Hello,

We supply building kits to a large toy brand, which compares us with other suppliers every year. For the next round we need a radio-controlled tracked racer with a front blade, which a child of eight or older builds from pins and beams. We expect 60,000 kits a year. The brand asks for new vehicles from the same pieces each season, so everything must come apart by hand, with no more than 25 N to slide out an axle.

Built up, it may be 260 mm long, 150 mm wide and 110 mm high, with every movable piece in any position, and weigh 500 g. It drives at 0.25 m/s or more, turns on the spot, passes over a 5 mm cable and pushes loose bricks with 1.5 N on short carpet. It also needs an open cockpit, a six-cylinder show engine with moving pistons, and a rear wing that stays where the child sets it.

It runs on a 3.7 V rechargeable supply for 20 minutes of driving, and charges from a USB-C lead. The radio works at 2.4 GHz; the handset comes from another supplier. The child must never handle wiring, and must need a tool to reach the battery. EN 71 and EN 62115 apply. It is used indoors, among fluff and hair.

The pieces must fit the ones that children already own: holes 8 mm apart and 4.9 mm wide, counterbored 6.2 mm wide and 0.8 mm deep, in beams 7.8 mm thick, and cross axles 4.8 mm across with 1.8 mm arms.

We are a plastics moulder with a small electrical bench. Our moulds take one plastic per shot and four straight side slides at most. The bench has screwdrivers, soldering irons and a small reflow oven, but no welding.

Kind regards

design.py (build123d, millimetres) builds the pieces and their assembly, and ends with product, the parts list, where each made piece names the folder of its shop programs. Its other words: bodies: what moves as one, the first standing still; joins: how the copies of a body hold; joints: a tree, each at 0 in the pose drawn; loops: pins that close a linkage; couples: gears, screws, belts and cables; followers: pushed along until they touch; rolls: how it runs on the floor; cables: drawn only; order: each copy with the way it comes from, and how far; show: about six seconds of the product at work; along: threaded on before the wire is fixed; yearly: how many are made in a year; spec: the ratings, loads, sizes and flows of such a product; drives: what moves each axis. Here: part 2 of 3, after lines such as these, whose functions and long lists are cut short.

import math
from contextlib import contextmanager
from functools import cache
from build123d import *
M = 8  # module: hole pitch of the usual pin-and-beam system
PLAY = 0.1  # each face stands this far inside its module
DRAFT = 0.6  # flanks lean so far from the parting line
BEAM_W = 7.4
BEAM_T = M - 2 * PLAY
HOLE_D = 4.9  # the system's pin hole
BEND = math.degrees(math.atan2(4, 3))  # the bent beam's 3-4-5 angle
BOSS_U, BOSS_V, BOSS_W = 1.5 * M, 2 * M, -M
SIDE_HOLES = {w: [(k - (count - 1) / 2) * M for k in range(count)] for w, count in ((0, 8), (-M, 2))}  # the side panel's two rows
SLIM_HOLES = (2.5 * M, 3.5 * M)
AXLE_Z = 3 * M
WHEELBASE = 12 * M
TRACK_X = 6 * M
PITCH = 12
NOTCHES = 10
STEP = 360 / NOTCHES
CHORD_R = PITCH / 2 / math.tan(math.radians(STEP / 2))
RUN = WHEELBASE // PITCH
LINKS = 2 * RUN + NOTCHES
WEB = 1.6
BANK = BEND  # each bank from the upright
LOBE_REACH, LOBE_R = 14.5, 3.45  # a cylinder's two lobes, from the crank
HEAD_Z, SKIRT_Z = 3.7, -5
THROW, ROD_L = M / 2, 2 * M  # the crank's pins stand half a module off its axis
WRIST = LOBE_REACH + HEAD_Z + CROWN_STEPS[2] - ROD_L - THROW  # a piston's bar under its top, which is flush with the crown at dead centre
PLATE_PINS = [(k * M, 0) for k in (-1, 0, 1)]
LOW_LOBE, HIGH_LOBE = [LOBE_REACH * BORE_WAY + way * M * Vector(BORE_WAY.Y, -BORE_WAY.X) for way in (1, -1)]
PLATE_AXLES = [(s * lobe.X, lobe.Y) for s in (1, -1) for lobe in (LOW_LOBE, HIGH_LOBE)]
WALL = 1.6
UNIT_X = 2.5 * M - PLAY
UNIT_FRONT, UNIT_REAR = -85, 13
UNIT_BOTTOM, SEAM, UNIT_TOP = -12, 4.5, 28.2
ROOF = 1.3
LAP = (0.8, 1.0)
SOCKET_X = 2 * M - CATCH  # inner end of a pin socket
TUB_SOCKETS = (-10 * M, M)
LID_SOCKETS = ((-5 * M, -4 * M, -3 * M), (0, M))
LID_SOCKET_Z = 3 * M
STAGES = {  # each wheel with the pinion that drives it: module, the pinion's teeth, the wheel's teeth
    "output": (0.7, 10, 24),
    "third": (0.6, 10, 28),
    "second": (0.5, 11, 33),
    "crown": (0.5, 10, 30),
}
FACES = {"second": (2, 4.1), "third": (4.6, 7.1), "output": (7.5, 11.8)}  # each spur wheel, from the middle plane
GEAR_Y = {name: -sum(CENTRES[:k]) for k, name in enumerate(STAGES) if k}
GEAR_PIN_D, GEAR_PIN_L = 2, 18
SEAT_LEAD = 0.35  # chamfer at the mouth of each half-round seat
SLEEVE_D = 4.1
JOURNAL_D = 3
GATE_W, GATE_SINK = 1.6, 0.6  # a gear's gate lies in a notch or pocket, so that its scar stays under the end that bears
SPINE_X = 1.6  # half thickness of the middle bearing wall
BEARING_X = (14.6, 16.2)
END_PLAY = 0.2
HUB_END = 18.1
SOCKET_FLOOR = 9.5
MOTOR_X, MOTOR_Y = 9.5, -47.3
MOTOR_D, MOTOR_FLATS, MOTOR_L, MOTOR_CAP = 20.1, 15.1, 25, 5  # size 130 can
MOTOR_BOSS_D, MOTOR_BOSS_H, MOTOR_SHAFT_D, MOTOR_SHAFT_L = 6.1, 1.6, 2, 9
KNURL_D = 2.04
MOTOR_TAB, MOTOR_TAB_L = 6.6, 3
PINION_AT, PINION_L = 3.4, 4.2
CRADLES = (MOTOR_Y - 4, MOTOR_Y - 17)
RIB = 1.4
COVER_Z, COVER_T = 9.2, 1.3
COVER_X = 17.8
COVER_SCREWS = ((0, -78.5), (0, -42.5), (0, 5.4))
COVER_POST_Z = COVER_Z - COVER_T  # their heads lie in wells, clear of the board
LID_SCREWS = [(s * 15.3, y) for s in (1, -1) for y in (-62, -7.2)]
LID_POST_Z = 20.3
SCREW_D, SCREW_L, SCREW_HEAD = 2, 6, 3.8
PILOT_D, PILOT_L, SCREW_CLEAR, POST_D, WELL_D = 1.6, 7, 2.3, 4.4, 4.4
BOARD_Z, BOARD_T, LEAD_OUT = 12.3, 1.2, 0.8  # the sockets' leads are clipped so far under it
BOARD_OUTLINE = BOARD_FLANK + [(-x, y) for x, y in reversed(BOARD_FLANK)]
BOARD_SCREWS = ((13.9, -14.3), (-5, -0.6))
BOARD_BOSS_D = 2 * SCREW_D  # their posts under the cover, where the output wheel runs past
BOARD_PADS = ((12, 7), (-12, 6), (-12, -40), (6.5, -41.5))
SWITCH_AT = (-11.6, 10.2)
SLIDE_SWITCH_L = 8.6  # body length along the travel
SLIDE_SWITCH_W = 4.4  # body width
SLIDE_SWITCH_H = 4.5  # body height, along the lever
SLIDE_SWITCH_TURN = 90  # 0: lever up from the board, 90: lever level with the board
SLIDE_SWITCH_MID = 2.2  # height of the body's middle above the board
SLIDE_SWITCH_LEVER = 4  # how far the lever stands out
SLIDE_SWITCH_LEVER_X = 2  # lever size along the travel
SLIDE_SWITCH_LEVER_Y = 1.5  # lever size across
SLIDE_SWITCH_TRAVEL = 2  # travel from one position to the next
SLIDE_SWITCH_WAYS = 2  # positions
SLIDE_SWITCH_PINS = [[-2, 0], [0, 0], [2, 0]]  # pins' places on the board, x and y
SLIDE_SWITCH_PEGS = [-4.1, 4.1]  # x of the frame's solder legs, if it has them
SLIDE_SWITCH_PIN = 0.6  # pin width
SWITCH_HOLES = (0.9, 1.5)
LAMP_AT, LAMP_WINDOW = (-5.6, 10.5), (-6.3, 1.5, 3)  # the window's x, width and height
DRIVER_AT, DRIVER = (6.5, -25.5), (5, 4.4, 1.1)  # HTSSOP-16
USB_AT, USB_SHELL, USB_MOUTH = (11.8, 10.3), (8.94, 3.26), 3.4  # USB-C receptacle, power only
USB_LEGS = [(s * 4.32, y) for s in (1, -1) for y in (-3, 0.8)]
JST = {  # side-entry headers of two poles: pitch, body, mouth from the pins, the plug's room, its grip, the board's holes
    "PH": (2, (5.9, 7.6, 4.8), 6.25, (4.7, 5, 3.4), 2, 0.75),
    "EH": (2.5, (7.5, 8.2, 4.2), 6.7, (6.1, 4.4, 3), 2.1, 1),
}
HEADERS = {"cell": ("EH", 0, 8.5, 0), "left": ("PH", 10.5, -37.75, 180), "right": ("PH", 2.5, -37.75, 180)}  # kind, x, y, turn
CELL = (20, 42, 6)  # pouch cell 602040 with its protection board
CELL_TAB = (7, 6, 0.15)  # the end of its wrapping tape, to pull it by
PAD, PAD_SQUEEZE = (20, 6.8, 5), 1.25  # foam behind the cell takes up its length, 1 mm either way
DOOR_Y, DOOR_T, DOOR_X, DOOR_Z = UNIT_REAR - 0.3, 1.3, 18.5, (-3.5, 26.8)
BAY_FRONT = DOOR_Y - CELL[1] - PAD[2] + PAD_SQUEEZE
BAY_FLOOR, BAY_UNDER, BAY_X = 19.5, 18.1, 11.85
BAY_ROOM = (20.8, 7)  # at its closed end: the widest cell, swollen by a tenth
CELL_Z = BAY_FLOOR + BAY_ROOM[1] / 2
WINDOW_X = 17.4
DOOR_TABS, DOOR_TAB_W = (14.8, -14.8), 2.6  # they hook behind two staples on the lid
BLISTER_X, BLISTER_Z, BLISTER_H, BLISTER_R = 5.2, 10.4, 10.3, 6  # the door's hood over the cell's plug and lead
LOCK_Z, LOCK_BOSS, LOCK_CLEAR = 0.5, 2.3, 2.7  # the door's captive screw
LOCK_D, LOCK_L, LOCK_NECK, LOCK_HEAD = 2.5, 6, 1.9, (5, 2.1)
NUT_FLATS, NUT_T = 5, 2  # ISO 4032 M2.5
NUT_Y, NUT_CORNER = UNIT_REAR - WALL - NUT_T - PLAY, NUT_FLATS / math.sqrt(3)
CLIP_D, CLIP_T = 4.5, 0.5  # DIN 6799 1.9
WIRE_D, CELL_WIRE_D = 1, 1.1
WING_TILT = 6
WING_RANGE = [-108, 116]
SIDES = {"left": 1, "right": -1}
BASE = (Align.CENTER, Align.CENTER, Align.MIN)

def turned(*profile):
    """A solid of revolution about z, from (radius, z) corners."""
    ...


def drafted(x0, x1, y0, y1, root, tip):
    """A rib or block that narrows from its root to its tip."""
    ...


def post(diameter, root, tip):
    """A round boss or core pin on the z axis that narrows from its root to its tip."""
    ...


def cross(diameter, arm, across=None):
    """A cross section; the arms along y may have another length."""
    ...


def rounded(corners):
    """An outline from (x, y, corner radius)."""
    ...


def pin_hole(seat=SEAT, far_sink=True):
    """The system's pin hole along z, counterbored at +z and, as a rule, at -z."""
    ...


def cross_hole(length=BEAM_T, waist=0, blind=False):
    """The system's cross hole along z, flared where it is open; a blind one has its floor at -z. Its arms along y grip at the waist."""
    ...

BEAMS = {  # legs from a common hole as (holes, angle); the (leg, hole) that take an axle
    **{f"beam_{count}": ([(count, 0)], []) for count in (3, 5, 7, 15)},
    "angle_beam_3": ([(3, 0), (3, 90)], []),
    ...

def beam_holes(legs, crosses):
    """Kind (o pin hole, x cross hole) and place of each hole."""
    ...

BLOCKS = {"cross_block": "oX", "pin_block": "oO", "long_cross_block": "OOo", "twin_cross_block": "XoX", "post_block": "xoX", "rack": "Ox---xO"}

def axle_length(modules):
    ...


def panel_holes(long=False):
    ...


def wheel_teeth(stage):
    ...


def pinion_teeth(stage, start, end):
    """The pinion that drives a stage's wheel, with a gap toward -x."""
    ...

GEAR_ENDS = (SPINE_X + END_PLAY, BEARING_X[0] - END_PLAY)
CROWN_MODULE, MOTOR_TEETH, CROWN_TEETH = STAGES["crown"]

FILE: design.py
def make_output_gear():
    (start, end), (module, _, teeth) = FACES["output"], STAGES["output"]
    with BuildPart() as gear:
        add(wheel_teeth("output"))
        add(post(module * (teeth - 7.5), end, start + WEB), mode=Mode.SUBTRACT)
        add(post(SLEEVE_D, start, GEAR_ENDS[0]))
        with Locations((0, 0, END_PLAY)):
            Cylinder(JOURNAL_D / 2, SPINE_X, align=BASE)
            add(post(GATE_W, 0, GATE_SINK), mode=Mode.SUBTRACT)
        add(post(BEAM_W + 0.1, start + WEB, HUB_END))
        with Locations((0, 0, (SOCKET_FLOOR + HUB_END) / 2)):
            add(cross_hole(HUB_END - SOCKET_FLOOR, blind=True), mode=Mode.SUBTRACT)
    return gear.part


def make_motor_pinion():
    bore = MOTOR_SHAFT_D / 2 - 0.02
    with BuildPart() as pinion:
        add(pinion_teeth("crown", 0, PINION_L))
        add(turned((0, 0), (bore + 0.2, 0), (bore, 0.4), (bore, PINION_L), (0, PINION_L)), mode=Mode.SUBTRACT)
    return pinion.part


# Case of the drive unit
def case(inset, start, end):
    """The case's outline, inset, drafted away from the seam."""
    with BuildPart() as solid:
        with BuildSketch(Plane.XY.offset(start)):
            with Locations((0, (UNIT_FRONT + UNIT_REAR) / 2)):
                RectangleRounded(2 * (UNIT_X - inset), UNIT_REAR - UNIT_FRONT - 2 * inset, 2.4 - inset)
        extrude(amount=end - start, taper=DRAFT)
    return solid.part


def shaft_seat(radius):
    """A round seat that two ribs share, chamfered where they meet."""
    with BuildSketch() as outline:
        Circle(radius)
        with PolarLocations(radius, 2):
            Polygon((SEAT_LEAD, 0), (-0.3, SEAT_LEAD + 0.3), (-0.3, -SEAT_LEAD - 0.3), align=None)
    return outline.sketch


def gear_ribs(root, hub_end):
    """Bearing walls and motor bulkhead, from root to the plane of the shafts, with their half-round seats, and the tub's lower cradles."""
    way = math.copysign(1, root)
    reach = UNIT_X - 1 if way < 0 else COVER_X - 0.2
    with BuildPart() as ribs:
        add(drafted(-SPINE_X - 0.08, SPINE_X + 0.08, MOTOR_Y + 1 if way < 0 else COVER_SCREWS[1][1] + 2.6, COVER_SCREWS[2][1] - (0 if way < 0 else 2.4), root, 0))
        for s in (1, -1):
            add(drafted(s * (BEARING_X[0] - 0.08), s * BEARING_X[1], GEAR_Y["crown"] - 4, hub_end, root, 0))
            add(drafted(s * (0 if way < 0 else 3), s * reach, MOTOR_Y + PLAY, MOTOR_Y + RIB + PLAY, root, 0))
        for y in CRADLES if way < 0 else ():
            add(drafted(-reach, reach, y - RIB / 2, y + RIB / 2, root, way * 5))
        with BuildSketch(Plane.YZ):
            with Locations(*[(y, 0) for y in GEAR_Y.values()]):
                add(shaft_seat(GEAR_PIN_D / 2 + 0.02))
            add(shaft_seat(JOURNAL_D / 2 + PLAY))
        extrude(amount=UNIT_X, both=True, mode=Mode.SUBTRACT)
        with BuildSketch(*[Plane.YZ.offset(s * 2 * M) for s in (1, -1)]):
            add(shaft_seat(BEAM_W / 2 + PLAY))
        extrude(amount=M / 2, both=True, mode=Mode.SUBTRACT)
        with BuildSketch(Plane.XZ.offset(-MOTOR_Y)):
            with GridLocations(2 * MOTOR_X, 0, 2, 1):
                add(shaft_seat(MOTOR_BOSS_D / 2 + 0.05))
        extrude(amount=M / 2, both=True, mode=Mode.SUBTRACT)
    return ribs.part


def motor_rooms():
    with BuildPart() as rooms:
        with BuildSketch(Plane.XZ.offset(-MOTOR_Y)):
            for s in (1, -1):
                with Locations((s * MOTOR_X, 0)):
                    add(can(MOTOR_D + PLAY, MOTOR_FLATS + PLAY), rotation=90)
        extrude(amount=MOTOR_L)
    return rooms.part


def door_seat():
    """The flat on the rear of tub and lid that the door lies on."""
    with BuildPart() as flat:
        with Locations((0, DOOR_Y, DOOR_Z[0] - 0.3)):
            Box(2 * UNIT_X, 1, 5 * M, align=(Align.CENTER, Align.MIN, Align.MIN))
    return flat.part


def make_unit_tub():
    floor, slot = UNIT_BOTTOM + WALL, NUT_FLATS / 2 + PLAY
    with BuildPart() as tub:
        add(case(0, SEAM, UNIT_BOTTOM))
        add(case(WALL - LAP[0], SEAM, SEAM + LAP[1]))
        add(case(WALL, SEAM + LAP[1], floor), mode=Mode.SUBTRACT)
        add(gear_ribs(floor - 0.2, M - 2))
        add(motor_rooms(), mode=Mode.SUBTRACT)
        for s in (1, -1):
            for y in TUB_SOCKETS:  # each socket stands on a block that is cored from below
                add(drafted(s * (SOCKET_X - 0.05), s * (UNIT_X - 1), y - 4, y + 4, floor - 0.2, 3.7))
                add(drafted(s * (SOCKET_X + RIB), s * (UNIT_X - WALL - 0.2), y - 2.2, y + 2.2, UNIT_BOTTOM, -3.8), mode=Mode.SUBTRACT)
                with Locations(Pos(s * 2 * M, y) * Rot(0, s * 90, 0)):
                    add(pin_hole(far_sink=False), mode=Mode.SUBTRACT)
            with Locations(Pos(s * (UNIT_X - 1), 0) * Rot(0, 90, 0)):
                Cylinder(HOLE_D / 2 + 0.2, 2 * WALL, mode=Mode.SUBTRACT)
        with Locations(*COVER_SCREWS):
            add(post(POST_D + 0.2, floor - 0.2, COVER_POST_Z))
            add(post(PILOT_D + 0.05, COVER_POST_Z, COVER_POST_Z - PILOT_L), mode=Mode.SUBTRACT)
            add(post(2.2, UNIT_BOTTOM, COVER_POST_Z - PILOT_L - RIB), mode=Mode.SUBTRACT)
        for s in (1, -1):  # the door's nut drops into a slot, on to a rib
            add(drafted(s * (slot - 0.12), s * (slot + RIB), NUT_Y - RIB - 0.1, UNIT_REAR - 1, floor - 0.2, SEAM))
            add(drafted(s * 1.7, s * (slot + 1), NUT_Y - RIB - 0.1, NUT_Y, floor - 0.2, SEAM))
        add(drafted(-RIB / 2, RIB / 2, COVER_SCREWS[2][1] + 1.5, UNIT_REAR - 1, floor - 0.2, LOCK_Z - NUT_CORNER))
        with Locations((0, UNIT_REAR - 1, LOCK_Z)):
            Cylinder(LOCK_CLEAR / 2, 2 * WALL, rotation=(90, 0, 0), mode=Mode.SUBTRACT)
        add(door_seat(), mode=Mode.SUBTRACT)
    return tub.part


def make_gear_cover():
    top, stop = COVER_Z + COVER_T, MOTOR_Y - MOTOR_L - 0.05
    front = stop - RIB
    with BuildPart() as cover:
        with BuildSketch(Plane.XY.offset(COVER_Z)):
            with Locations((0, front)):
                RectangleRounded(2 * COVER_X, UNIT_REAR - 2 - front, 1, align=(Align.CENTER, Align.MIN))
            with Locations((0, (front + COVER_SCREWS[0][1]) / 2)):
                SlotCenterToCenter(front - COVER_SCREWS[0][1], WELL_D + 2.4, rotation=90)
            with Locations(SWITCH_AT):  # room for the switch's legs
                Rectangle(SLIDE_SWITCH_L + 1, 2.4, mode=Mode.SUBTRACT)
        extrude(amount=COVER_T)
        for s in (1, -1):  # a hood over each motor, and two stops behind it
            for x in (MOTOR_X - 5.4, MOTOR_X + 5.4):
                add(drafted(s * x - 1.4, s * x + 1.4, front, stop, COVER_Z, 0))
            add(drafted(s * (MOTOR_X - 7.4), s * (MOTOR_X + 7.4), front, MOTOR_Y + RIB, top, MOTOR_D / 2 + 1.2))
        add(gear_ribs(COVER_Z, 2.5))
        add(drafted(-1.5, 1.5, NUT_Y + 0.2, NUT_Y + 1.6, COVER_Z, LOCK_Z + NUT_CORNER + 0.2))  # keeps the door's nut down
        with Locations(*LID_SCREWS):
            add(post(POST_D + 0.1, top - 0.2, LID_POST_Z))
            add(post(PILOT_D + 0.05, LID_POST_Z, LID_POST_Z - PILOT_L - 1.5), mode=Mode.SUBTRACT)
        add(motor_rooms(), mode=Mode.SUBTRACT)
        with Locations(*BOARD_SCREWS):
            add(post(POST_D, top, BOARD_Z))
            add(post(BOARD_BOSS_D, COVER_Z, BOARD_Z - PILOT_L))
            add(post(PILOT_D + 0.05, BOARD_Z, BOARD_Z - PILOT_L + 1), mode=Mode.SUBTRACT)
        with Locations(*BOARD_PADS):
            add(post(2, top, BOARD_Z))
        with Locations(*COVER_SCREWS):
            add(post(WELL_D + 2.2, COVER_Z, COVER_POST_Z))
        with Locations(*[(x, y, top) for x, y in COVER_SCREWS]):
            CounterBoreHole(SCREW_CLEAR / 2, WELL_D / 2, COVER_T, 2 * COVER_T)
    return cover.part


def bay_room():
    """The cell's tunnel, which widens toward the door, and under it the window for switch, plug and charge socket."""
    width, height = BAY_ROOM
    with BuildPart() as room:
        with BuildSketch(Plane.XZ.offset(-BAY_FRONT)):
            with Locations((0, CELL_Z)):
                Rectangle(width, height)
        with BuildSketch(Plane.XZ.offset(-UNIT_REAR - 0.1)):
            with Locations((0, CELL_Z)):
                Rectangle(width + 0.9, height + 0.9)
        loft(ruled=True)
        with Locations((0, UNIT_REAR, SEAM)):
            Box(2 * WINDOW_X, 2 * (WALL + 0.6), BAY_UNDER - SEAM, align=BASE)
    return room.part


def make_unit_lid():
    roof, hang = UNIT_TOP - ROOF, LID_SOCKET_Z - BEAM_W / 2
    with BuildPart() as lid:
        add(case(0, SEAM, UNIT_TOP))
        add(case(WALL, SEAM, roof), mode=Mode.SUBTRACT)
        add(case(WALL - LAP[0] - 0.05, SEAM, SEAM + LAP[1] + PLAY), mode=Mode.SUBTRACT)
        add(drafted(-BAY_X, BAY_X, BAY_FRONT - RIB, UNIT_REAR - 1, roof + 0.2, BAY_UNDER))
        for s in (1, -1):
            for group in LID_SOCKETS:
                add(drafted(s * (SOCKET_X - 0.05), s * (UNIT_X - 1), group[0] - 4, group[-1] + 4, roof + 0.2, hang))
                with Locations(*[Pos(s * 2 * M, y, LID_SOCKET_Z) * Rot(0, s * 90, 0) for y in group]):
                    add(pin_hole(far_sink=False), mode=Mode.SUBTRACT)
        for x, y in LID_SCREWS:
            add(drafted(math.copysign(BAY_X - 0.6, x), math.copysign(UNIT_X - 1, x), y - 3.5, y + 3.5, roof + 0.2, LID_POST_Z))
            with Locations((x, y)):
                add(post(WELL_D + 0.1, UNIT_TOP, LID_POST_Z + RIB), mode=Mode.SUBTRACT)
                with Locations((0, 0, LID_POST_Z + RIB)):
                    Hole(SCREW_CLEAR / 2, RIB)
        add(bay_room(), mode=Mode.SUBTRACT)
        add(door_seat(), mode=Mode.SUBTRACT)
        with BuildSketch(Plane.XY.offset(DOOR_Z[1] + PLAY)):  # staples for the door's tabs
            with Locations(*[(x, DOOR_Y) for x in DOOR_TABS]):
                Rectangle(DOOR_TAB_W + 2.8, DOOR_T + 1.3, align=(Align.CENTER, Align.MIN))
                Rectangle(DOOR_TAB_W + 0.4, DOOR_T + PLAY, align=(Align.CENTER, Align.MIN), mode=Mode.SUBTRACT)
        extrude(amount=UNIT_TOP - DOOR_Z[1] - PLAY)
    return lid.part


def blister(inset):
    """The door's hood, from the door's inner face outward."""
    low, high, height = BLISTER_Z + inset, DOOR_Z[1] - inset, BLISTER_H - inset
    with BuildPart() as hood:
        add(drafted(inset - BLISTER_X, BLISTER_X - inset, low, high, 0, -height))
        with BuildSketch(Plane.YZ):
            add(rounded([(low - 0.1, 1, 0), (low - 0.1, -height, 3 - inset), (high + 0.1, -height, BLISTER_R - inset), (high + 0.1, 1, 0)]))
        extrude(amount=M, both=True, mode=Mode.INTERSECT)
    return hood.part


def make_cell_door():
    """Lies as on the unit turned on its rear: its y is the unit's z, and z points inward."""
    (bottom, top), board = DOOR_Z, BOARD_Z + BOARD_T
    with BuildPart() as door:
        with BuildSketch():
            with Locations((0, bottom)):
                RectangleRounded(2 * DOOR_X, top - bottom, 1, align=(Align.CENTER, Align.MIN))
            with Locations((SWITCH_AT[0], board + SLIDE_SWITCH_MID)):
                RectangleRounded(SLIDE_SWITCH_LEVER_X + SLIDE_SWITCH_TRAVEL + 1, SLIDE_SWITCH_LEVER_Y + 1.7, 0.5, mode=Mode.SUBTRACT)
            with Locations((USB_AT[0], board + USB_SHELL[1] / 2)):
                SlotOverall(USB_SHELL[0] + 0.7, USB_SHELL[1] + 0.7, mode=Mode.SUBTRACT)
            with Locations((LAMP_WINDOW[0], board + LAMP_WINDOW[2] / 2)):
                SlotOverall(LAMP_WINDOW[2], LAMP_WINDOW[1], rotation=90, mode=Mode.SUBTRACT)
        extrude(amount=-DOOR_T)
        with BuildSketch(*[Plane.YZ.offset(x) for x in DOOR_TABS]):
            Polygon((top, 0), (UNIT_TOP - PLAY, -0.5), (UNIT_TOP - PLAY, -DOOR_T), (top, -DOOR_T), align=None)
        extrude(amount=DOOR_TAB_W / 2, both=True)
        add(blister(0))
        add(blister(1.2), mode=Mode.SUBTRACT)
        with BuildSketch():  # boss of the screw; its circlip slides into a groove from below
            with Locations((0, bottom)):
                Rectangle(CLIP_D + 3, LOCK_Z - bottom, align=(Align.CENTER, Align.MIN))
            with Locations((0, LOCK_Z)):
                Circle(CLIP_D / 2 + 1.5)
        extrude(amount=-LOCK_BOSS)
        with BuildSketch():
            with Locations((0, LOCK_Z - M / 2)):
                SlotCenterToCenter(M, CLIP_D + 0.6, rotation=90)
        extrude(amount=-CLIP_T - 2 * PLAY, mode=Mode.SUBTRACT)
        with Locations((0, LOCK_Z)):
            Hole(LOCK_CLEAR / 2, LOCK_BOSS)
    return door.part


def make_cell_pad():
    with BuildPart() as pad:
        Box(*PAD, align=BASE)
    return pad.part


def board_holes():
    """Centre and diameter of each round hole that takes a screw or a lead."""
    screws = [(x, y, SCREW_CLEAR) for x, y in BOARD_SCREWS]
    switch = [(SWITCH_AT[0] + dx, SWITCH_AT[1], d) for places, d in zip(([x for x, _ in SLIDE_SWITCH_PINS], SLIDE_SWITCH_PEGS), SWITCH_HOLES) for dx in places]
    return screws + switch + [(x + s * JST[kind][0] / 2, y, JST[kind][-1]) for kind, x, y, _ in HEADERS.values() for s in (1, -1)]


def make_control_board():
    with BuildPart() as board:
        with BuildSketch():
            add(rounded([(x, y, 1) for x, y in BOARD_OUTLINE]))
            for x, y, diameter in board_holes():
                with Locations((x, y)):
                    Circle(diameter / 2, mode=Mode.SUBTRACT)
            with Locations(*[Vector(USB_AT) + leg for leg in USB_LEGS]):
                SlotOverall(1.2, 0.6, rotation=90, mode=Mode.SUBTRACT)
        extrude(amount=BOARD_T)
    return board.part


# Bought parts, all inside the drive unit
def can(diameter, flats):
    with BuildSketch() as outline:
        Circle(diameter / 2)
        Rectangle(diameter + 1, flats, mode=Mode.INTERSECT)
    return outline.sketch


def make_motor():
    with BuildPart() as motor:
        extrude(can(MOTOR_D, MOTOR_FLATS), MOTOR_CAP - MOTOR_L)
        fillet(motor.faces().sort_by(Axis.Z)[-1].edges(), 0.9)
        extrude(Pos(0, 0, MOTOR_CAP - MOTOR_L) * can(MOTOR_D - 1, MOTOR_FLATS - 1), -MOTOR_CAP)
        Cylinder(MOTOR_BOSS_D / 2, MOTOR_BOSS_H, align=BASE)
        Cylinder(MOTOR_SHAFT_D / 2 + 0.02, 2 * MOTOR_BOSS_H + 2, mode=Mode.SUBTRACT)
        with Locations((0, 0, -MOTOR_L)):
            Cylinder(MOTOR_BOSS_D / 2, MOTOR_TAB_L)
            with GridLocations(2 * MOTOR_TAB, 0, 2, 1):
                Box(0.4, 2, 2 * MOTOR_TAB_L)
        with Locations((0, 0, 0.7 - MOTOR_L - MOTOR_TAB_L)):  # 100 nF across the brushes
            Cylinder(2, 1.4)
            Cylinder(0.25, 2 * MOTOR_TAB, rotation=(0, 90, 0))
    return motor.part


def make_motor_shaft():
    with BuildPart() as shaft:
        with Locations((0, 0, -2.5)):
            Cylinder(MOTOR_SHAFT_D / 2, MOTOR_SHAFT_L + 2.5, align=BASE)
        chamfer(shaft.edges().group_by(Axis.Z)[-1], 0.2)
        with Locations((0, 0, PINION_AT + PINION_L / 2)):  # straight knurl under the pinion
            with PolarLocations(MOTOR_SHAFT_D / 2, 12):
                Box(KNURL_D - MOTOR_SHAFT_D, 0.2, PINION_L - 1.2)
    return shaft.part


def make_gear_pin():
    with BuildPart() as part:
        Cylinder(GEAR_PIN_D / 2, GEAR_PIN_L, align=BASE)
        chamfer(part.edges().filter_by(GeomType.CIRCLE), 0.2)
    return part.part


def make_screw():
    with BuildPart() as screw:
        add(turned((0, -SCREW_L), (0.2, -SCREW_L), (SCREW_D / 2, 1.6 - SCREW_L), (SCREW_D / 2, 0), (SCREW_HEAD / 2, 0), (SCREW_HEAD / 2, 0.9), (1.3, 1.65), (0, 1.65)))
        extrude(Pos(0, 0, 0.8) * cross(2, 0.5), 1, mode=Mode.SUBTRACT)
    return screw.part


def make_door_screw():
    head, high = LOCK_HEAD[0] / 2, LOCK_HEAD[1]
    shank = [(LOCK_D / 2 - 0.3, -LOCK_L), (LOCK_D / 2, 0.3 - LOCK_L), (LOCK_D / 2, 0.1 - LOCK_BOSS), (LOCK_NECK / 2, 0.1 - LOCK_BOSS), (LOCK_NECK / 2, 0)]
    with BuildPart() as screw:
        add(turned((0, -LOCK_L), *shank, (head, 0), (head, high - 0.9), (head - 0.8, high), (0, high)))
        extrude(Pos(0, 0, 0.9) * cross(2.8, 0.6), high, mode=Mode.SUBTRACT)
    return screw.part


def make_door_nut():
    with BuildPart() as nut:
        with BuildSketch():
            RegularPolygon(NUT_FLATS / 2, 6, major_radius=False)
            Circle(LOCK_D / 2, mode=Mode.SUBTRACT)
        extrude(amount=NUT_T)
    return nut.part


def make_circlip():
    """Open toward +x."""
    with BuildPart() as clip:
        with BuildSketch():
            Circle(CLIP_D / 2)
            Circle(LOCK_NECK / 2, mode=Mode.SUBTRACT)
            Polygon((0, -0.8), (0.8, -0.8), (CLIP_D / 2, -1.4), (CLIP_D / 2, 1.4), (0.8, 0.8), (0, 0.8), align=None, mode=Mode.SUBTRACT)
        extrude(amount=CLIP_T)
    return clip.part


def make_cell():
    with BuildPart() as cell:
        Box(*CELL, align=(Align.CENTER, Align.MIN, Align.MIN))
        fillet(cell.edges().filter_by(Axis.Y), 1.8)
        with Locations((0, CELL[1])):
            Box(*CELL_TAB, align=(Align.CENTER, Align.MIN, Align.MIN))
    return cell.part


def make_slide_switch_body():
    run = SLIDE_SWITCH_TRAVEL * (SLIDE_SWITCH_WAYS - 1)
    with BuildPart() as body:
        with Locations(Location((0, 0, SLIDE_SWITCH_MID), (SLIDE_SWITCH_TURN, 0, 0))):
            Box(SLIDE_SWITCH_L - 0.4, SLIDE_SWITCH_W - 0.4, SLIDE_SWITCH_H)  # base
            with Locations((0, 0, 0.4)):
                Box(SLIDE_SWITCH_L, SLIDE_SWITCH_W, SLIDE_SWITCH_H - 0.8)  # steel frame folded round it
            with Locations((0, 0, SLIDE_SWITCH_H / 2)):
                Box(SLIDE_SWITCH_LEVER_X + run + 0.2, SLIDE_SWITCH_LEVER_Y + 0.2, 2, mode=Mode.SUBTRACT)
        with Locations(*[(x, y, -1.2) for x, y in SLIDE_SWITCH_PINS]):
            Box(SLIDE_SWITCH_PIN, 0.4, 4)
        for x in SLIDE_SWITCH_PEGS:
            with Locations((x, 0, -1)):
                Box(0.3, 1.1, 4)
    return body.part


def make_slide_switch_lever():
    with BuildPart() as lever:  # drawn at the -x end of its travel
        with Locations(Location((-SLIDE_SWITCH_TRAVEL * (SLIDE_SWITCH_WAYS - 1) / 2, 0, SLIDE_SWITCH_MID), (SLIDE_SWITCH_TURN, 0, 0))):
            with Locations((0, 0, SLIDE_SWITCH_H / 2 - 0.95)):
                Box(SLIDE_SWITCH_LEVER_X, SLIDE_SWITCH_LEVER_Y, SLIDE_SWITCH_LEVER + 0.95, align=(Align.CENTER, Align.CENTER, Align.MIN))
    return lever.part


def header(kind):
    """Side-entry header, mouth toward +y, with its keyway on top."""
    pitch, body, mouth, room, _, hole = JST[kind]
    with BuildPart() as socket:
        with Locations((0, mouth)):
            Box(*body, align=(Align.CENTER, Align.MAX, Align.MIN))
            with Locations((0, 0, body[2] / 2)):
                Box(room[0], 2 * room[1], room[2], mode=Mode.SUBTRACT)
                Box(1.2, 2 * room[1], body[2], align=BASE, mode=Mode.SUBTRACT)
        with GridLocations(pitch, 0, 2, 1):
            Box(hole * 2 / 3, hole * 2 / 3, 2 * (BOARD_T + LEAD_OUT))
    return socket.part


def housing(kind):
    _, body, mouth, room, grip, _ = JST[kind]
    with BuildPart() as plug:
        with Locations((0, mouth, body[2] / 2)):
            Box(room[0] + 0.04, room[1] - 0.1, room[2] + 0.04, align=(Align.CENTER, Align.MAX, Align.CENTER))
            Box(1, room[1] - 0.1, body[2] / 2 - 0.2, align=(Align.CENTER, Align.MAX, Align.MIN))
            Box(body[0] - 0.4, grip, body[2] - 0.4, align=(Align.CENTER, Align.MIN, Align.CENTER))
    return plug.part


def make_socket():
    return header("PH")


def make_plug():
    return housing("PH")


def make_cell_socket():
    return header("EH")


def make_cell_plug():
    return housing("EH")


def make_charge_socket():
    """Mouth toward +y."""
    with BuildPart() as socket:
        with BuildSketch(Plane.XZ.offset(-USB_MOUTH)):
            with Locations((0, USB_SHELL[1] / 2)):
                SlotOverall(*USB_SHELL)
        extrude(amount=2 * USB_MOUTH)
        with BuildSketch(Plane.XZ.offset(-USB_MOUTH)):
            with Locations((0, USB_SHELL[1] / 2)):
                SlotOverall(8.34, 2.56)
                Rectangle(6.69, 0.7, mode=Mode.SUBTRACT)
        extrude(amount=6.2, mode=Mode.SUBTRACT)
        with Locations(*[(x, y, 0.3) for x, y in USB_LEGS]):
            Box(0.3, 0.8, 2.6)
    return socket.part


def make_motor_driver():
    with BuildPart() as chip:
        Box(*DRIVER, align=BASE)
        with GridLocations(0.65, DRIVER[1] + 1, 8, 2):
            Box(0.25, 1, 0.2, align=BASE)
    return chip.part


# The list of pieces
YELLOW, BLACK, GREY, MID_GREY, DARK_GREY, BLUE, RED, IVORY = "#f2d000", "#1b1c1e", "#85888c", "#65686c", "#303236", "#2a78c4", "#c4161c", "#eeeae0"
ABS, POM, PC = "ABS", "acetal (POM)", "PC"
MOULDED = {  # name: shape, material, colour
    "Black beam 3": ("beam_3", ABS, BLACK),
    "Yellow beam 3": ("beam_3", ABS, YELLOW),
    "Grey beam 3": ("beam_3", ABS, MID_GREY),
    "Black beam 5": ("beam_5", ABS, BLACK),
    "Yellow beam 5": ("beam_5", ABS, YELLOW),
    "Black beam 7": ("beam_7", ABS, BLACK),
    "Yellow beam 7": ("beam_7", ABS, YELLOW),
    "Beam 15": ("beam_15", ABS, BLACK),
    "Angle beam 3": ("angle_beam_3", ABS, BLACK),
    "Angle beam 4": ("angle_beam_4", ABS, BLACK),
    "Angle beam 5": ("angle_beam_5", ABS, YELLOW),
    "Bent beam": ("bent_beam", ABS, YELLOW),
    "Thin beam": ("thin_beam", ABS, BLACK),
    "Blue thin angle": ("thin_angle", ABS, BLUE),
    "Black thin angle": ("thin_angle", ABS, BLACK),
    "Arch": ("arch", ABS, BLACK),
    "Cross block": ("cross_block", ABS, BLACK),
    "Pin block": ("pin_block", ABS, BLACK),
    "Long cross block": ("long_cross_block", ABS, BLACK),
    "Twin cross block": ("twin_cross_block", ABS, BLACK),
    "Black post block": ("post_block", ABS, BLACK),
    "Yellow post block": ("post_block", ABS, YELLOW),
    "Rack": ("rack", ABS, BLACK),
    "Lamp bar": ("lamp_bar", ABS, BLACK),
    "Wing hub": ("wing_hub", ABS, BLACK),
    "Bush": ("bush", ABS, BLACK),
    "Half bush": ("half_bush", ABS, YELLOW),
    "Spacer": ("spacer", ABS, BLACK),
    "Red axle 2": ("axle_2", POM, RED),
    "Black axle 2": ("axle_2", POM, BLACK),
    "Axle 3": ("axle_3", POM, GREY),
    "Black axle 4": ("axle_4", POM, BLACK),
    "Grey axle 4": ("axle_4", POM, GREY),
    "Axle 5": ("axle_5", POM, BLACK),
    "Axle 7": ("axle_7", POM, GREY),
    "Axle 9": ("axle_9", POM, BLACK),
    "Axle 10": ("axle_10", POM, BLACK),
    "Pin": ("pin", POM, BLACK),
    "Blue long pin": ("long_pin", POM, BLUE),
    "Black long pin": ("long_pin", POM, BLACK),
    "Axle pin": ("axle_pin", POM, GREY),
    **{f"{name} {hand}": (f"{shape}_{hand.lower()}", ABS, colour) for hand in "AB" for name, shape, colour in (
        ("Smooth panel", "smooth_panel", YELLOW),
        ("Grooved panel", "grooved_panel", DARK_GREY),
        ("Blade panel", "blade_panel", YELLOW),
        ("Slim panel", "slim_panel", YELLOW),
    )},
    "Side panel": ("side_panel", ABS, YELLOW),
    "Track link": ("track_link", POM, GREY),
    "Sprocket": ("sprocket", ABS, BLACK),
    "Engine plate": ("engine_plate", ABS, BLACK),
    "Engine cylinder": ("engine_cylinder", ABS, GREY),
    "Cylinder crown": ("cylinder_crown", PC, None),
    "Piston": ("piston", ABS, YELLOW),
    "Con rod": ("con_rod", POM, GREY),
    "Crank end": ("crank_end", POM, GREY),
    "Crank centre": ("crank_centre", ABS, MID_GREY),
    "Lamp lens": ("lamp_lens", PC, None),
    "Unit tub": ("unit_tub", ABS, BLACK),
    "Gear cover": ("gear_cover", ABS, BLACK),
    "Unit lid": ("unit_lid", ABS, BLACK),
    "Cell door": ("cell_door", ABS, BLACK),
    "Motor pinion": ("motor_pinion", POM, IVORY),
    "Crown gear": ("crown_gear", POM, IVORY),
    "Second gear": ("second_gear", POM, IVORY),
    "Third gear": ("third_gear", POM, IVORY),
    "Output gear": ("output_gear", POM, IVORY),
}
MOTOR = "small brushed DC motor 130, 3.7 V, 13000 rpm, 1.9 A stalled, knurled shaft, with 100 nF across its brushes and our pinion pressed on"
SWITCH = "slide switch SPDT, 8.6 x 4.4, 2 mm travel, lever 4, right angle"
BOUGHT = {
    "Motor": {"bought": MOTOR, "material": "steel DC01", "finish": "zinc steel", "grams": 16.6},
    "Motor shaft": {"bought": MOTOR, "material": "stainless steel 420", "finish": "stainless steel", "grams": 0.27},
    "Gear pin": {"bought": f"ISO2338 {GEAR_PIN_D}x{GEAR_PIN_L}"},
    "Screw": {"bought": f"TAPPING {SCREW_D}x{SCREW_L}"},
    "Door screw": {"bought": "captive pan head screw M2.5x6, necked to 1.9", "material": "cold-heading steel C10C", "finish": "zinc steel", "grams": 0.4, "threads": [{"male": True, "d": LOCK_D, "pitch": 0.45, "from": [0, 0, 0.1 - LOCK_BOSS], "to": [0, 0, -LOCK_L]}]},
    "Door nut": {"bought": f"ISO4032 M{LOCK_D}"},
    "Circlip": {"bought": f"DIN6799 {LOCK_NECK}", "flexible": True},
    "Cell": {"bought": "lithium polymer pouch cell 602040, 3.7 V 400 mAh, high rate 10 C (4 A), with 6 A protection board, thermistor and pull tab", "material": "aluminium 1050-H14", "finish": "aluminium", "grams": 9},
    "Switch": {"bought": SWITCH, "material": "zinc steel", "finish": "zinc steel", "grams": 0.37},
    "Switch lever": {"bought": SWITCH, "material": POM, "finish": "black plastic", "grams": 0.04},
    "Socket": {"bought": "JST PH header S2B-PH-K, 2 poles, 2 A", "material": "PA6", "finish": "white plastic", "grams": 0.17},
    "Plug": {"bought": "JST PH plug PHR-2, 2 poles, 2 A", "material": "PA6", "finish": "white plastic", "grams": 0.12},
    "Cell socket": {"bought": "JST EH header S2B-EH, 2 poles, 3 A", "material": "PA6", "finish": "white plastic", "grams": 0.25},
    "Cell plug": {"bought": "JST EH plug EHR-2, 2 poles, 3 A", "material": "PA6", "finish": "white plastic", "grams": 0.16},
    "Motor driver": {"bought": "dual H-bridge DRV8411, HTSSOP-16, 1.65 to 11 V, 4 A peak, 0.4 ohm, with dead time and current limit", "material": "bakelite", "finish": "black plastic", "grams": 0.06},
    "Charge socket": {"bought": "USB-C receptacle USB4125, power only, 5 V 3 A", "material": "stainless steel 304", "finish": "stainless steel", "grams": 0.45},
}

# Where each shape takes a pin (o) or grips an axle (x)
PANEL_BUTT = [("x", (M / 2, v, w)) for v, w in ((0, 0), (BOSS_V, BOSS_W))]
PANELS = {
    **{shape: [("o", (BOSS_U, BOSS_V, BOSS_W)), *[("o", (u, 0, 0)) for u in panel_holes(shape == "blade_panel")], *PANEL_BUTT] for shape in ("smooth_panel", "grooved_panel", "blade_panel")},
    "slim_panel": [("x", (M / 2, 0, 0)), *[("o", (u, 0, 0)) for u in SLIM_HOLES]],
}
HOLES = {
    **{shape: [(kind, place.position) for kind, place in beam_holes(*BEAMS[shape])] for shape in BEAMS},
    **{shape: [(kind.lower(), (k * M, 0, 0)) for k, kind in enumerate(holes)] for shape, holes in BLOCKS.items()},
    **{f"{shape}_{hand}": [(kind, (u, way * v, w)) for kind, (u, v, w) in holes] for shape, holes in PANELS.items() for hand, way in (("a", 1), ("b", -1))},
    **{shape: [("x", (0, 0, 0))] for shape in ("bush", "half_bush", "sprocket")},
    "side_panel": [("o", (u, 0, w)) for w, holes in SIDE_HOLES.items() for u in holes],
    "lamp_bar": [("x", (M, -M, 0))],
    **{shape: [("o", (0, 0, 0))] for shape in ("spacer", "wing_hub")},
    "output_gear": [("x", (0, 0, (SOCKET_FLOOR + HUB_END) / 2))],
    "engine_plate": [*[("o", at) for at in PLATE_PINS], *[("x", at) for at in PLATE_AXLES]],
    "unit_tub": [("o", (s * 2 * M, y, 0)) for s in (1, -1) for y in TUB_SOCKETS],
    "unit_lid": [("o", (s * 2 * M, y, LID_SOCKET_Z)) for s in (1, -1) for group in LID_SOCKETS for y in group],
}
SHANKS = {  # from and to along z, in modules
    "pin": (-1, 1),
    "long_pin": (-1, 2),
    "axle_pin": (-1, 1),
    **{f"axle_{modules}": (-modules / 2, modules / 2) for modules in (2, 3, 4, 5, 7, 9, 10)},
}


# Building. x is to the vehicle's left, y rearward from the idlers; grid() counts in modules.
X, Y, Z = Vector(1, 0, 0), Vector(0, 1, 0), Vector(0, 0, 1)
SLOPE = Vector(0, math.cos(math.radians(BEND)), math.sin(math.radians(BEND)))  # up and back along a bent beam
UNIT = Vector(0, WHEELBASE, AXLE_Z)
PLACES, BODIES, JOINS, JOINTS, COUPLES, ORDER = {}, {"frame": []}, [], [], [], []
LOOPS, FOLLOWERS = [], []
benches = [ORDER]


def grid(x, y, z):
    return M * Vector(x, y, z)


def part(name, origin, along=X, bore=Z, body="frame"):
    """A new copy, with its own x along and its own z in the way of its bores."""
    PLACES.setdefault(name, []).append(Plane(origin, x_dir=along, z_dir=bore).location)
    copy = f"{name}-{len(PLACES[name])}"
    BODIES.setdefault(body, []).append(copy)
    return copy


def corner(name, origin, leg, other_leg):
    return part(name, origin, leg, leg.cross(other_leg))


def shaft(name, origin, way, arm=None, body="frame"):
    """A pin, axle or bush; a pin's origin is its collar, and its long end points the way."""
    return part(name, origin, arm or (X if abs(way.Z) > 0.9 else Z), way, body)


def fairing(name, butt, u, v, w, body="frame"):
    """A curved panel of the hand that these directions ask for."""
    return part(f"{name} {'A' if u.cross(v).dot(w) > 0 else 'B'}", butt, u, w, body)


def put(way, *copies, travel=4 * M, **turn):
    """They come from that way, or along a list of moves, which is given from their place outward."""
    coming = {"path": [tuple(move) for move in way]} if isinstance(way, list) else {"from": tuple(way), "travel": travel}
    benches[-1].append({"put": list(copies), **(coming if benches[-1] else {}), **turn})


def about(at, angle):
    return {"at": tuple(at), "axis": tuple(X), "angle": angle}


@contextmanager
def aside(name, way, travel=6 * M, **turn):
    """What is put inside is built as a group first, and then comes from that way."""
    benches.append([])
    yield
    steps = benches.pop()
    ORDER.append({"group": name, "steps": steps})
    put(way, f"@{name}", travel=travel, **turn)


def hinge(name, at, axis=X, on="frame", **more):
    JOINTS.append({"name": name, "type": "hinge", "on": on, "moves": name, "at": tuple(at), "axis": tuple(axis), **more})


def screws(places, way):
    put(way, *[shaft("Screw", UNIT + at, way) for at in places])


def gear_train(side, s):
    """One motor with its four stages. Each gear goes in by itself, on its pin: down, into mesh, and rolling into its seats. The motor slides into mesh last"""
    out, driven, wheel = s * X, f"{side} sprocket", part("Output gear", UNIT, -Y, s * X, f"{side} sprocket")
    put(Z, wheel)
    hinge(driven, UNIT)
    for (stage, y), (module, pinion, teeth) in zip(GEAR_Y.items(), STAGES.values()):
        name, at, pitch = f"{side} {stage} gear", UNIT + y * Y, module * pinion / 2
        with aside(name, [-1.6 * Y.rotate(Axis.X, -15), 6 * M * Z], turn=about(at + pitch * Y, -math.degrees(0.75 / pitch))):
            gear = part(f"{stage.title()} gear", at, -Y, out, name)
            put(out, gear)
            put(out, shaft("Gear pin", at + PLAY * out, out))
        hinge(name, at)
        COUPLES.append({"follows": name, "drive": driven, "ratio": -teeth / pinion, "between": [gear, wheel]})
        driven, wheel = name, gear
    with aside(f"{side} motor", [-3.3 * Y, 6 * M * Z]):
        rotor, face = f"{side} rotor", UNIT + (s * MOTOR_X, MOTOR_Y, 0)
        motor, spindle = part("Motor", face, Z, Y), part("Motor shaft", face, Z, Y, rotor)
        pinion = part("Motor pinion", face + PINION_AT * Y, -out, Y, rotor)
        put(Y, motor, spindle)
        put(Y, pinion)  # pressed on by the motor maker; the bench then solders on the two leads
    hinge(rotor, face, Y)
    JOINS.append([pinion, spindle, "press"])
    COUPLES.append({"follows": rotor, "drive": driven, "ratio": s * CROWN_TEETH / MOTOR_TEETH, "between": [pinion, wheel]})


def cell_door():
    """Its tabs go up behind the staples, and it swings shut. A circlip on the screw's neck keeps the screw in the door."""
    pivot, swing, lock = UNIT + (0, DOOR_Y + DOOR_T + PLAY, DOOR_Z[1] + PLAY), 20, UNIT + (0, DOOR_Y, LOCK_Z)
    door = part("Cell door", UNIT + DOOR_Y * Y, X, -Y)
    put([-2 * Z.rotate(Axis.X, swing), 4 * M * Y], door, turn=about(pivot, swing))
    screw, clip = shaft("Door screw", lock + LOCK_BOSS * Y, Y), shaft("Circlip", lock + PLAY * Y, Y)
    put(Y, screw)
    put(-Z, clip, travel=2 * M)
    JOINS.append([clip, screw, "snap"])


def drive_unit():
    """The closed block that the kit is built round"""
    top = BOARD_Z + BOARD_T
    put(Z, part("Unit tub", UNIT))
    for side, s in SIDES.items():
        gear_train(side, s)
    put(Z, shaft("Door nut", UNIT + (0, NUT_Y, LOCK_Z), Y))
    put(Z, part("Gear cover", UNIT))
    screws([(x, y, COVER_Z) for x, y in COVER_SCREWS], Z)
    places = {name: (UNIT + (x, y, top), X.rotate(Axis.Z, turn)) for name, (_, x, y, turn) in HEADERS.items()}
    with aside("board", Z):
        board = part("Control board", UNIT + BOARD_Z * Z)
        driver = part("Motor driver", UNIT + (*DRIVER_AT, top))
        put(Z, board)
        put(Z, driver)
        switch, lever = part("Switch", UNIT + (*SWITCH_AT, top), -X), part("Switch lever", UNIT + (*SWITCH_AT, top), -X, body="power switch")
        put(Z, switch, lever)
        sockets, charge = {name: part("Socket" if name in SIDES else "Cell socket", *places[name]) for name in places}, part("Charge socket", UNIT + (*USB_AT, top))
        put(Z, *sockets.values(), charge)
    screws([(x, y, top) for x, y in BOARD_SCREWS], Z)
    plugs = {name: part("Plug" if name in SIDES else "Cell plug", *places[name]) for name in places}
    put(-Y, plugs["left"], plugs["right"], travel=M)
    lid, pad = part("Unit lid", UNIT), part("Cell pad", UNIT + (0, BAY_FRONT, CELL_Z), X, Y)
    put(Z, lid)
    screws([(x, y, LID_POST_Z + RIB) for x, y in LID_SCREWS], Z)
    put(Y, pad, travel=8 * M)
    put(Y, part("Cell", UNIT + (0, DOOR_Y - CELL[1], CELL_Z - CELL[2] / 2)), travel=8 * M)  # the pad presses it against the door
    put(Y, plugs["cell"])
    cell_door()
    JOINS.append([pad, lid, "glue"])
    JOINS.extend([copy, board, "solder"] for copy in (driver, switch, charge, *sockets.values()))
    JOINS.extend([plugs[name], sockets[name], "press"] for name in sockets)  # held by their contacts and friction latches
    JOINTS.append({"name": "power switch", "type": "slide", "on": "frame", "moves": "power switch", "at": tuple(UNIT + (*SWITCH_AT, top + SLIDE_SWITCH_MID)), "axis": tuple(-X), "range": [0, SLIDE_SWITCH_TRAVEL], "holds_by": [lever, switch]})


def lower_rail(side, s):
    """The long rail that carries both wheel axles, with a short beam outside it as a further bearing close to each sprocket."""
    out, idler = s * X, f"{side} idler"
    put(out, *[shaft(name, UNIT + (s * 2.5 * M, y, 0), out) for name, y in zip(("Pin", "Black long pin"), TUB_SOCKETS)])
    with aside(f"{side} rail", out):
        put(out, part("Beam 15", grid(3 * s, -1, 3), Y, out))
        put(-out, shaft("Black long pin", grid(2.5 * s, -1, 3), out))
        put(-out, part("Long cross block", grid(2 * s, 0, 3), -Y))
        put(out, *[shaft("Pin", grid(3.5 * s, y, 3), out) for y in (1, 11)])
        put(out, shaft("Axle 7", grid(4.5 * s, 0, 3) + 2 * PLAY * out, out, body=idler), travel=8 * M)
        put(-out, shaft("Half bush", grid(1.25 * s, 0, 3), out, body=idler))
    put(out, *[part("Black beam 3", grid(4 * s, y, 3), Y, out) for y in (-1, 11)], travel=5 * M)
    put(out, shaft("Half bush", grid(4.75 * s, 0, 3), out, body=idler), travel=5 * M)
    hinge(idler, AXLE_Z * Z)


def front_frame():
    """Cross member and yellow rails, stacked on upright pins."""
    put(Z, *[shaft("Black long pin", grid(2 * s, -2, 3.5), -Z) for s in (1, -1)])
    put(-Z, part("Black beam 7", grid(-3, -2, 2)), travel=M + 2)
    put(Z, part("Black beam 7", grid(-3, -2, 4)))
    for side, s in SIDES.items():
        put(Z, shaft("Pin", grid(3 * s, -2, 4.5), Z), shaft("Blue long pin", grid(s, -2, 4.5), Z))
        put(Z, corner("Angle beam 5", grid(3 * s, -2, 5), Y, -s * X))
        put(Z, shaft("Pin", grid(2 * s, -2, 5.5), Z), shaft("Blue long pin", grid(3 * s, -1, 5.5), Z))
        put(Z, part("Cross block", grid(2 * s, -2, 6), s * X))
        with aside(f"{side} yellow rail", Z):
            put(Z, part("Yellow beam 7", grid(3 * s, -1, 6), Y))
            put(-Z, *[shaft("Pin", grid(3 * s, y, 5.5), Z) for y in (4, 5)])
            put(-Z, part("Black beam 3", grid(3 * s, 4, 5), Y))


def side_frame(s):
    """Beams that tie the deck to the drive unit"""
    out = s * X
    put(out, *[shaft("Pin", UNIT + (s * 2.5 * M, y, LID_SOCKET_Z), out) for group in LID_SOCKETS for y in group])
    put(out, part("Cross block", grid(3 * s, 7, 6), -Y, out), *[part("Black beam 3", grid(3 * s, y, 5), Z, out) for y in (8, 9)])
    put(out, corner("Angle beam 4", grid(3 * s, 11, 6), Y, Z))


def crank_place(s, y, at=Vector()):
    """A point of the engine's cross section, from the crank's axis."""
    return grid(0, y, 8) + (s * at.X, 0, at.Y)


def bore_way(s):
    return Z.rotate(Axis.Y, s * BANK)


def cylinder(s, y, throw):
    """One cylinder with its clear crown, its piston, and the rod that goes on the crank pin."""
    number, axis, bore = len(PLACES.get("Piston", [])) + 1, crank_place(s, y), bore_way(s)
    slide, swing, pin, across = f"piston {number}", f"rod {number}", axis + throw, Y.cross(bore)
    rise = throw.dot(bore) + math.sqrt(ROD_L**2 - throw.dot(across) ** 2)
    wrist = axis + rise * bore
    with aside(f"cylinder {number}", Y, 10 * M):
        barrel, crown = [part(name, axis + (LOBE_REACH + z) * bore, across, bore) for name, z in (("Engine cylinder", 0), ("Cylinder crown", HEAD_Z))]
        piston, rod = part("Piston", wrist + WRIST * bore, across, bore, slide), part("Con rod", pin, wrist - pin, -s * Y, swing)
        put(bore, barrel)
        put(bore, crown)
        put(-bore, piston)
        put((pin - wrist).normalized(), rod)
    JOINS.extend([[crown, barrel, "press"], [rod, piston, "snap"]])
    JOINTS.append({"name": slide, "type": "slide", "on": "frame", "moves": slide, "at": tuple(wrist), "axis": tuple(bore)})
    hinge(swing, wrist, Y, on=slide)
    LOOPS.append({"between": [swing, "crank"], "at": tuple(pin - s * M / 4 * Y), "axis": tuple(Y)})


def engine():
    """Six cylinders threaded on four axles between two plates. The crank, which turns when a finger presses the pistons in turn"""
    way = bore_way(1)
    with aside("engine", Y):
        put(Y, corner("Engine plate", grid(0, 6, 8), X, Z))
        put(Y, *[shaft(name, crank_place(s, y, lobe), Y, bore_way(s)) for s in (1, -1) for name, y, lobe in (("Axle 10", 10.5, LOW_LOBE), ("Axle 9", 10, HIGH_LOBE))])
        ends, centres = [shaft("Crank end", grid(0, 6.75, 8), Y, way, "crank")], []
        put(Y, ends[0], travel=10 * M)
        for k, turn in enumerate((1, -1, 1)):
            y = 7.5 + 2 * k
            if k:
                centres.append(part("Crank centre", grid(0, y - 1, 8) + THROW * way, -way, Y, "crank"))
                put(Y, centres[-1], travel=8 * M)
            if turn < 0:
                put(Y, shaft("Axle 3", grid(0, y, 8) - THROW * way, Y, way, "crank"), travel=8 * M)
            for s in (1, -1):
                cylinder(s, y, turn * THROW * way)
        ends.append(shaft("Crank end", grid(0, 12.25, 8), -Y, way, "crank"))
        put(Y, ends[1], travel=6 * M)
        put(Y, shaft("Spacer", grid(0, 13, 8), Y), *[shaft("Spacer", crank_place(s, 13, lobe), Y) for s in (1, -1) for lobe in (LOW_LOBE, HIGH_LOBE)])
        put(Y, corner("Engine plate", grid(0, 14, 8), X, Z))
        put(Y, *[shaft("Half bush", crank_place(s, 14.75, LOW_LOBE), Y, bore_way(s)) for s in (1, -1)], *[shaft("Black long pin", grid(s, 14.5, 8), Y) for s in (1, -1)])
        put(Y, *[part("Pin block", grid(s, 15, 7), Z, X) for s in (1, -1)])
        put(Y, part("Black beam 5", grid(-2, 16, 8), X, Y))
    JOINS.extend([end, centre, "press"] for end, centre in zip(ends, centres))
    hinge("crank", grid(0, 6, 8), Y, holds_by="hand")


def roof_lamps():
    with aside("roof lamps", -X):
        put(X, shaft("Grey axle 4", grid(0, 5, 10), X))
        bar = corner("Lamp bar", grid(-1, 5, 11), X, Z)
        put(X, bar)
        for s in (1, -1):
            put(s * X, shaft("Bush", grid(s, 5, 10), X, Y))
            lens = shaft("Lamp lens", grid(s, 5, 11) - BEAM_T / 2 * Y, -Y)
            put(-Y, lens)
            JOINS.append([lens, bar, "press"])


def deck():
    """Seat, sills, arches and engine: built from the middle outward, then laid on the drive unit."""
    with aside("deck", Z):
        put(X, corner("Angle beam 3", grid(0, 4, 7), -Y, Z))
        put(X, shaft("Red axle 2", grid(0, 4, 9), X), shaft("Axle 5", grid(0, 4, 7), X))
        for s in (1, -1):
            put(s * X, corner("Blue thin angle", grid(0.75 * s, 4, 7), -Y, Z))
            put(s * X, corner("Black thin angle", grid(1.25 * s, 5, 7), -Y, Z))
        put(Y, part("Twin cross block", grid(0, 5, 7), Z, Y))
        put(X, *[shaft("Axle 5", grid(0, y, 7), X) for y in (3, 5)], shaft("Black axle 4", grid(0, 5, 9), X), travel=6 * M)
        for side, s in SIDES.items():
            out = s * X
            with aside(f"{side} sill", out):
                put(out, part("Beam 15", grid(2 * s, 1, 7), Y, out))
                put(out, shaft("Black long pin", grid(2.5 * s, 1, 7), -out), shaft("Axle pin", grid(2.5 * s, 12, 7), -out), *[shaft("Pin", grid(2.5 * s, y, 7), out) for y in (7, 8, 11)])
                put(-out, part("Cross block", grid(s, 1, 7), Z, out))
        for s in (1, -1):
            put(s * X, corner("Arch", grid(1.75 * s, 5, 8), -Y, Z))
            put(s * X, shaft("Black axle 2", grid(1.5 * s, 5, 8), X))
            put(s * X, part("Thin beam", grid(2.25 * s, 1, 8), Y, X))
            if s > 0:
                roof_lamps()
        engine()
        for s in (1, -1):
            put(s * X, shaft("Black long pin", grid(2.5 * s, 15, 7), -s * X))


def rack(s):
    put(s * X, corner("Rack", grid(3 * s, 1, 7), Y, s * X))
    put(Z, shaft("Axle 3", grid(3 * s, 2, 6), Z), shaft("Red axle 2", grid(3 * s, 6, 6.5), Z))


WING_PIVOT = grid(0, 15, 7) + 3 * M * SLOPE


def strut(side, s):
    with aside(f"{side} strut", s * X):
        put(s * X, corner("Bent beam", grid(3 * s, 15, 7), -Y, Z))
        put(-s * X, shaft("Axle pin", WING_PIVOT + 2.5 * s * M * X, -s * X, SLOPE))
    return BODIES["frame"][-1]


def wing():
    """Two hubs turn on the friction ends of the struts' axle pins, so that the wing stays as a hand sets it."""
    back, up = Y.rotate(Axis.X, -WING_TILT), Z.rotate(Axis.X, -WING_TILT)
    front = WING_PIVOT + M * up
    rear, pivots, hubs = front + 2 * M * back, [strut("left", 1)], []
    with aside("wing", -X, 8 * M):
        put(X, part("Grey beam 3", front, back, X, "wing"))
        put(X, shaft("Axle 3", front, X, up, "wing"), shaft("Axle 7", rear, X, up, "wing"), travel=6 * M)
        for s in (1, -1):
            put(s * X, part("Twin cross block", front + s * M * X, back, up, "wing"))
            holder = part("Black post block", front + 2 * s * M * X, back, up, "wing")
            put(s * X, holder)
            put(s * X, fairing("Slim panel", rear + 2.5 * s * M * X, s * X, -back, up, "wing"))
            hubs.append(part("Wing hub", WING_PIVOT + 2 * s * M * X, up, X, "wing"))
            put(-up, hubs[-1])
            JOINS.append([hubs[-1], holder, "press"])
    pivots.append(strut("right", -1))
    JOINS.extend([pivot, hub, "snap"] for pivot, hub in zip(pivots, hubs))
    hinge("wing", WING_PIVOT, range=WING_RANGE, holds_by=[pivots[0], hubs[0]])  # both pins hold it, by the spring of their slit halves


def cheeks():
    """Two uprights, and on them the cheek panels. Their brace is a triangle of pins"""
    put(-Y, *[shaft("Red axle 2", grid(3 * s, -2.5, 6), Y) for s in (1, -1)])
    put(-Y, *[corner("Angle beam 4", grid(3 * s, -3, 3), Z, -s * X) for s in (1, -1)])
    put(-Y, *[shaft("Pin", grid(3 * s, -3.5, z), Y) for s in (1, -1) for z in (4, 5)])
    with aside("cheeks", -Y):
        put(X, part("Black beam 3", grid(0, -5, 3), Z, X), part("Long cross block", grid(0, -4, 5), Y))
        put(X, *[shaft("Blue long pin", grid(0.5, y, z), -X) for y, z in ((-5, 4), (-5, 5), (-4, 5), (-3, 5))])
        for s in (1, -1):
            put(s * X, part("Black beam 3", grid(s, -6, 4), Y, X), part("Yellow beam 3", grid(s, -5, 5), Y, X))
            put(s * X, shaft("Pin", grid(1.5 * s, -6, 4), X))
            put(s * X, fairing("Smooth panel", grid(3 * s, -4, 2.5), Z, -Y, s * X))
    put(Z, shaft("Black long pin", grid(0, -2, 5.5), -Z))


def nose():
    """The bent spine with the nose panels beside it and the blade keyed on its end."""
    bend, face = grid(0, -6, 6), X.cross(SLOPE)
    tip = bend - 3 * M * SLOPE
    chin = tip - BOSS_V * SLOPE + BOSS_W * face
    with aside("nose", Z, 8 * M):
        put(X, corner("Bent beam", bend, Y, -Z))
        put(X, shaft("Axle 3", grid(0, -3, 6), X), shaft("Axle 3", tip, X, SLOPE), *[shaft("Black long pin", at + M / 2 * X, -X) for at in (grid(0, -4, 6), bend, bend - M * SLOPE)])
        for s in (1, -1):
            put(s * X, part("Long cross block", grid(s, -4, 6), Y))
            put(s * X, fairing("Slim panel", bend + SLIM_HOLES[0] * SLOPE + s * M * X, -SLOPE, s * X, face))
            put(s * X, fairing("Blade panel", tip + s * M / 2 * X, s * X, -SLOPE, face))
            if s > 0:
                put(-X, shaft("Axle 3", chin, X, SLOPE))
                put(-X, part("Yellow post block", chin, SLOPE, X))


def shoulders():
    with aside("shoulders", Z):
        put(X, part("Yellow beam 5", grid(0, -5, 8), Y, X))
        put(X, *[shaft("Blue long pin", grid(0.5, y, 8), -X) for y in (-3, -1)])
        for s in (1, -1):
            put(s * X, fairing("Smooth panel", grid(s, 0.5, 8), -Y, s * X, Z))
    put([2 * M * Y, 4 * M * Z], *[shaft("Red axle 2", grid(s, 0.5, 8), Y) for s in (1, -1)])


def running_gear(side, s):
    """Drive axle, both sprockets, and the dark fairing between them on its two spacers."""
    out, drive = s * X, f"{side} sprocket"
    put(out, shaft("Axle 7", UNIT + (SOCKET_FLOOR + PLAY + axle_length(7) / 2) * out, out, body=drive), travel=8 * M)
    put(out, shaft("Half bush", UNIT + 4.75 * M * out, out, body=drive), travel=5 * M)
    put(out, *[shaft("Sprocket", (s * TRACK_X, y, AXLE_Z), out, body=body) for y, body in ((WHEELBASE, drive), (0, f"{side} idler"))])
    for x, pins in ((4, (4, 8)), (5, (5, 7))):
        put(out, *[shaft("Blue long pin", grid((x - 0.5) * s, y, 3), out) for y in pins])
        put(out, part("Black beam 5", grid(x * s, 4, 3), Y, out))
    put(out, fairing("Grooved panel", grid(6 * s, 8.5, 3), -Y, out, Z))


# Tracks. Links count forward along the top run from the drive sprocket; the bar of the one named ROOT lies in that sprocket's hindmost notch.
ROOT = LINKS - 2
SEATED = 3  # pitches that this bar stays in its notch, either way; links and notches are all alike, so the mesh repeats with every pitch
LINK_PLAY, LINK_FOLD = 5, 120  # degrees that a hinge folds outward and inward


def link_place(k):
    """Middle of a link's hinge line, and the angle through which the track has turned there."""
    half, k = divmod(k, LINKS // 2)
    turn = 180 * half + STEP * max(k - RUN, 0)
    run = PITCH * min(k, RUN)
    return Vector(0, run if half else WHEELBASE - run, AXLE_Z) + CHORD_R * Z.rotate(Axis.X, turn), turn


def fold(k, pitches=0):
    """The angle at the hinge behind a link, once the track has run on by so many pitches."""
    into = (k + pitches - RUN) % (LINKS // 2)
    return STEP * max(0, min(into, 1, NOTCHES / 2 + 1 - into))


def track(side, s):
    links, treads = [], []
    for k in range(LINKS):
        middle, turn = link_place(k)
        middle, tread, name = middle + s * TRACK_X * X, Z.rotate(Axis.X, turn), f"{side} link {k + 1}"
        links.append(part("Track link", middle, X, tread, name))
        treads.append(tread)
        bar, behind = middle + PITCH / 2 * tread.cross(X), f"{side} link {(k - 1) % LINKS + 1}"
        if k == ROOT:
            hinge(name, bar, on=f"{side} sprocket", limp=True, range=[-LINK_FOLD, LINK_PLAY])
            LOOPS.append({"between": [behind, name], "at": tuple(bar), "axis": tuple(X)})  # the same clip on a bar as every other hinge; it closes the chain
        else:
            hinge(name, bar, on=behind, limp=True, range=[-fold(k) - LINK_PLAY, LINK_FOLD - fold(k)])
    # Each link clips down on the bar of the one ahead. The last is first hooked under its other neighbour, not put on straight
    for link, tread in reversed(list(zip(links, treads))):
        put(tread, link, travel=PITCH)
    JOINS.extend([link, links[k - 1], "snap"] for k, link in enumerate(links))
    FOLLOWERS.append({"joint": f"{side} idler", "between": [BODIES[f"{side} idler"][-1], *links], "pushed": True})


def side_panel(side, s):
    """It plugs into the sill with two long pins, through the side frame and a spacer"""
    out = s * X
    with aside(f"{side} side panel", out):
        put(out, part("Side panel", grid(4 * s, 9.5, 8), -s * Y))
        put(-out, *[shaft("Black long pin", grid(3.5 * s, y, 7), -out) for y in (9, 10)])
        put(-out, shaft("Spacer", grid(3 * s, 10, 7), out))


def pinned():
    """A pin snaps into the holes at its ends and is tight in one between; an axle is tight in its cross holes. The tight ones part by hand, unlike a true press fit"""
    body_of = {copy: body for body, copies in BODIES.items() for copy in copies}
    kit = [(f"{name}-{k + 1}", MOULDED[name][0], place) for name in PLACES if name in MOULDED for k, place in enumerate(PLACES[name])]
    holes = [(copy, kind, tuple((place * Pos(at)).position)) for copy, shape, place in kit for kind, at in HOLES.get(shape, [])]
    for copy, shape, place in kit:
        if shape in SHANKS:
            start, end = [tuple((place * Pos(0, 0, z * M)).position) for z in SHANKS[shape]]
            for other, kind, at in holes:
                gaps = math.dist(start, at), math.dist(at, end)
                if sum(gaps) - math.dist(start, end) < 0.001 and body_of[other] == body_of[copy]:
                    if kind == "x" or (kind == "o" and "pin" in shape):
                        yield [copy, other, "snap" if kind == "o" and min(gaps) < M else "press"]


drive_unit()
for side, s in SIDES.items():
    lower_rail(side, s)
front_frame()
deck()
for s in SIDES.values():
    side_frame(s)
    rack(s)
wing()
cheeks()
nose()
shoulders()
for side, s in SIDES.items():
    running_gear(side, s)
    track(side, s)
    side_panel(side, s)


def lead(*points):
    """A wire inside the drive unit, through (point, direction)"""
    return [["frame", tuple(UNIT + at), tuple(way)] for at, way in points]


def wiring():
    tab_y = MOTOR_Y - MOTOR_L - MOTOR_TAB_L
    for name, (kind, x, y, _) in HEADERS.items():
        pitch, body, mouth, _, grip, _ = JST[kind]
        plug_z, back = BOARD_Z + BOARD_T + body[2] / 2, mouth + grip
        for pole, finish in ((1, "red plastic"), (-1, "black plastic")):
            pin_x = x - pole * pitch / 2
            if name in SIDES:
                motor_x, loop_y = SIDES[name] * MOTOR_X, tab_y - 5.5 + pole * 1.5
                through = lead(((motor_x, tab_y, pole * MOTOR_TAB), -Y), ((motor_x - pole, loop_y, plug_z - 4.4), Z), ((motor_x - pole, tab_y + 1, plug_z), Y), ((pin_x, y - back, plug_z), Y))
            else:
                bend = (CELL_Z - plug_z) / 2
                through = lead(((pin_x, DOOR_Y, CELL_Z), Y), ((pin_x, y + back, CELL_Z), Y), ((pin_x, y + back + bend, plug_z + bend), -Z), ((pin_x, y + back, plug_z), -Y))
            yield {"d": WIRE_D if name in SIDES else CELL_WIRE_D, "finish": finish, "through": through}


def driving(pitches):
    """Both drive sprockets turn by so many notches, and each hinge folds as it comes on to a sprocket or leaves it."""
    move = {"roll": PITCH * pitches}
    for side in SIDES:
        move[f"{side} sprocket"] = STEP * pitches
        move.update({f"{side} link {k + 1}": fold(k, pitches) - fold(k) for k in range(LINKS) if k != ROOT})
        move[f"{side} link {ROOT + 1}"] = -STEP * max(0, ROOT + pitches - LINKS)
    return {"move": move, "seconds": 0.2, "steady": True}
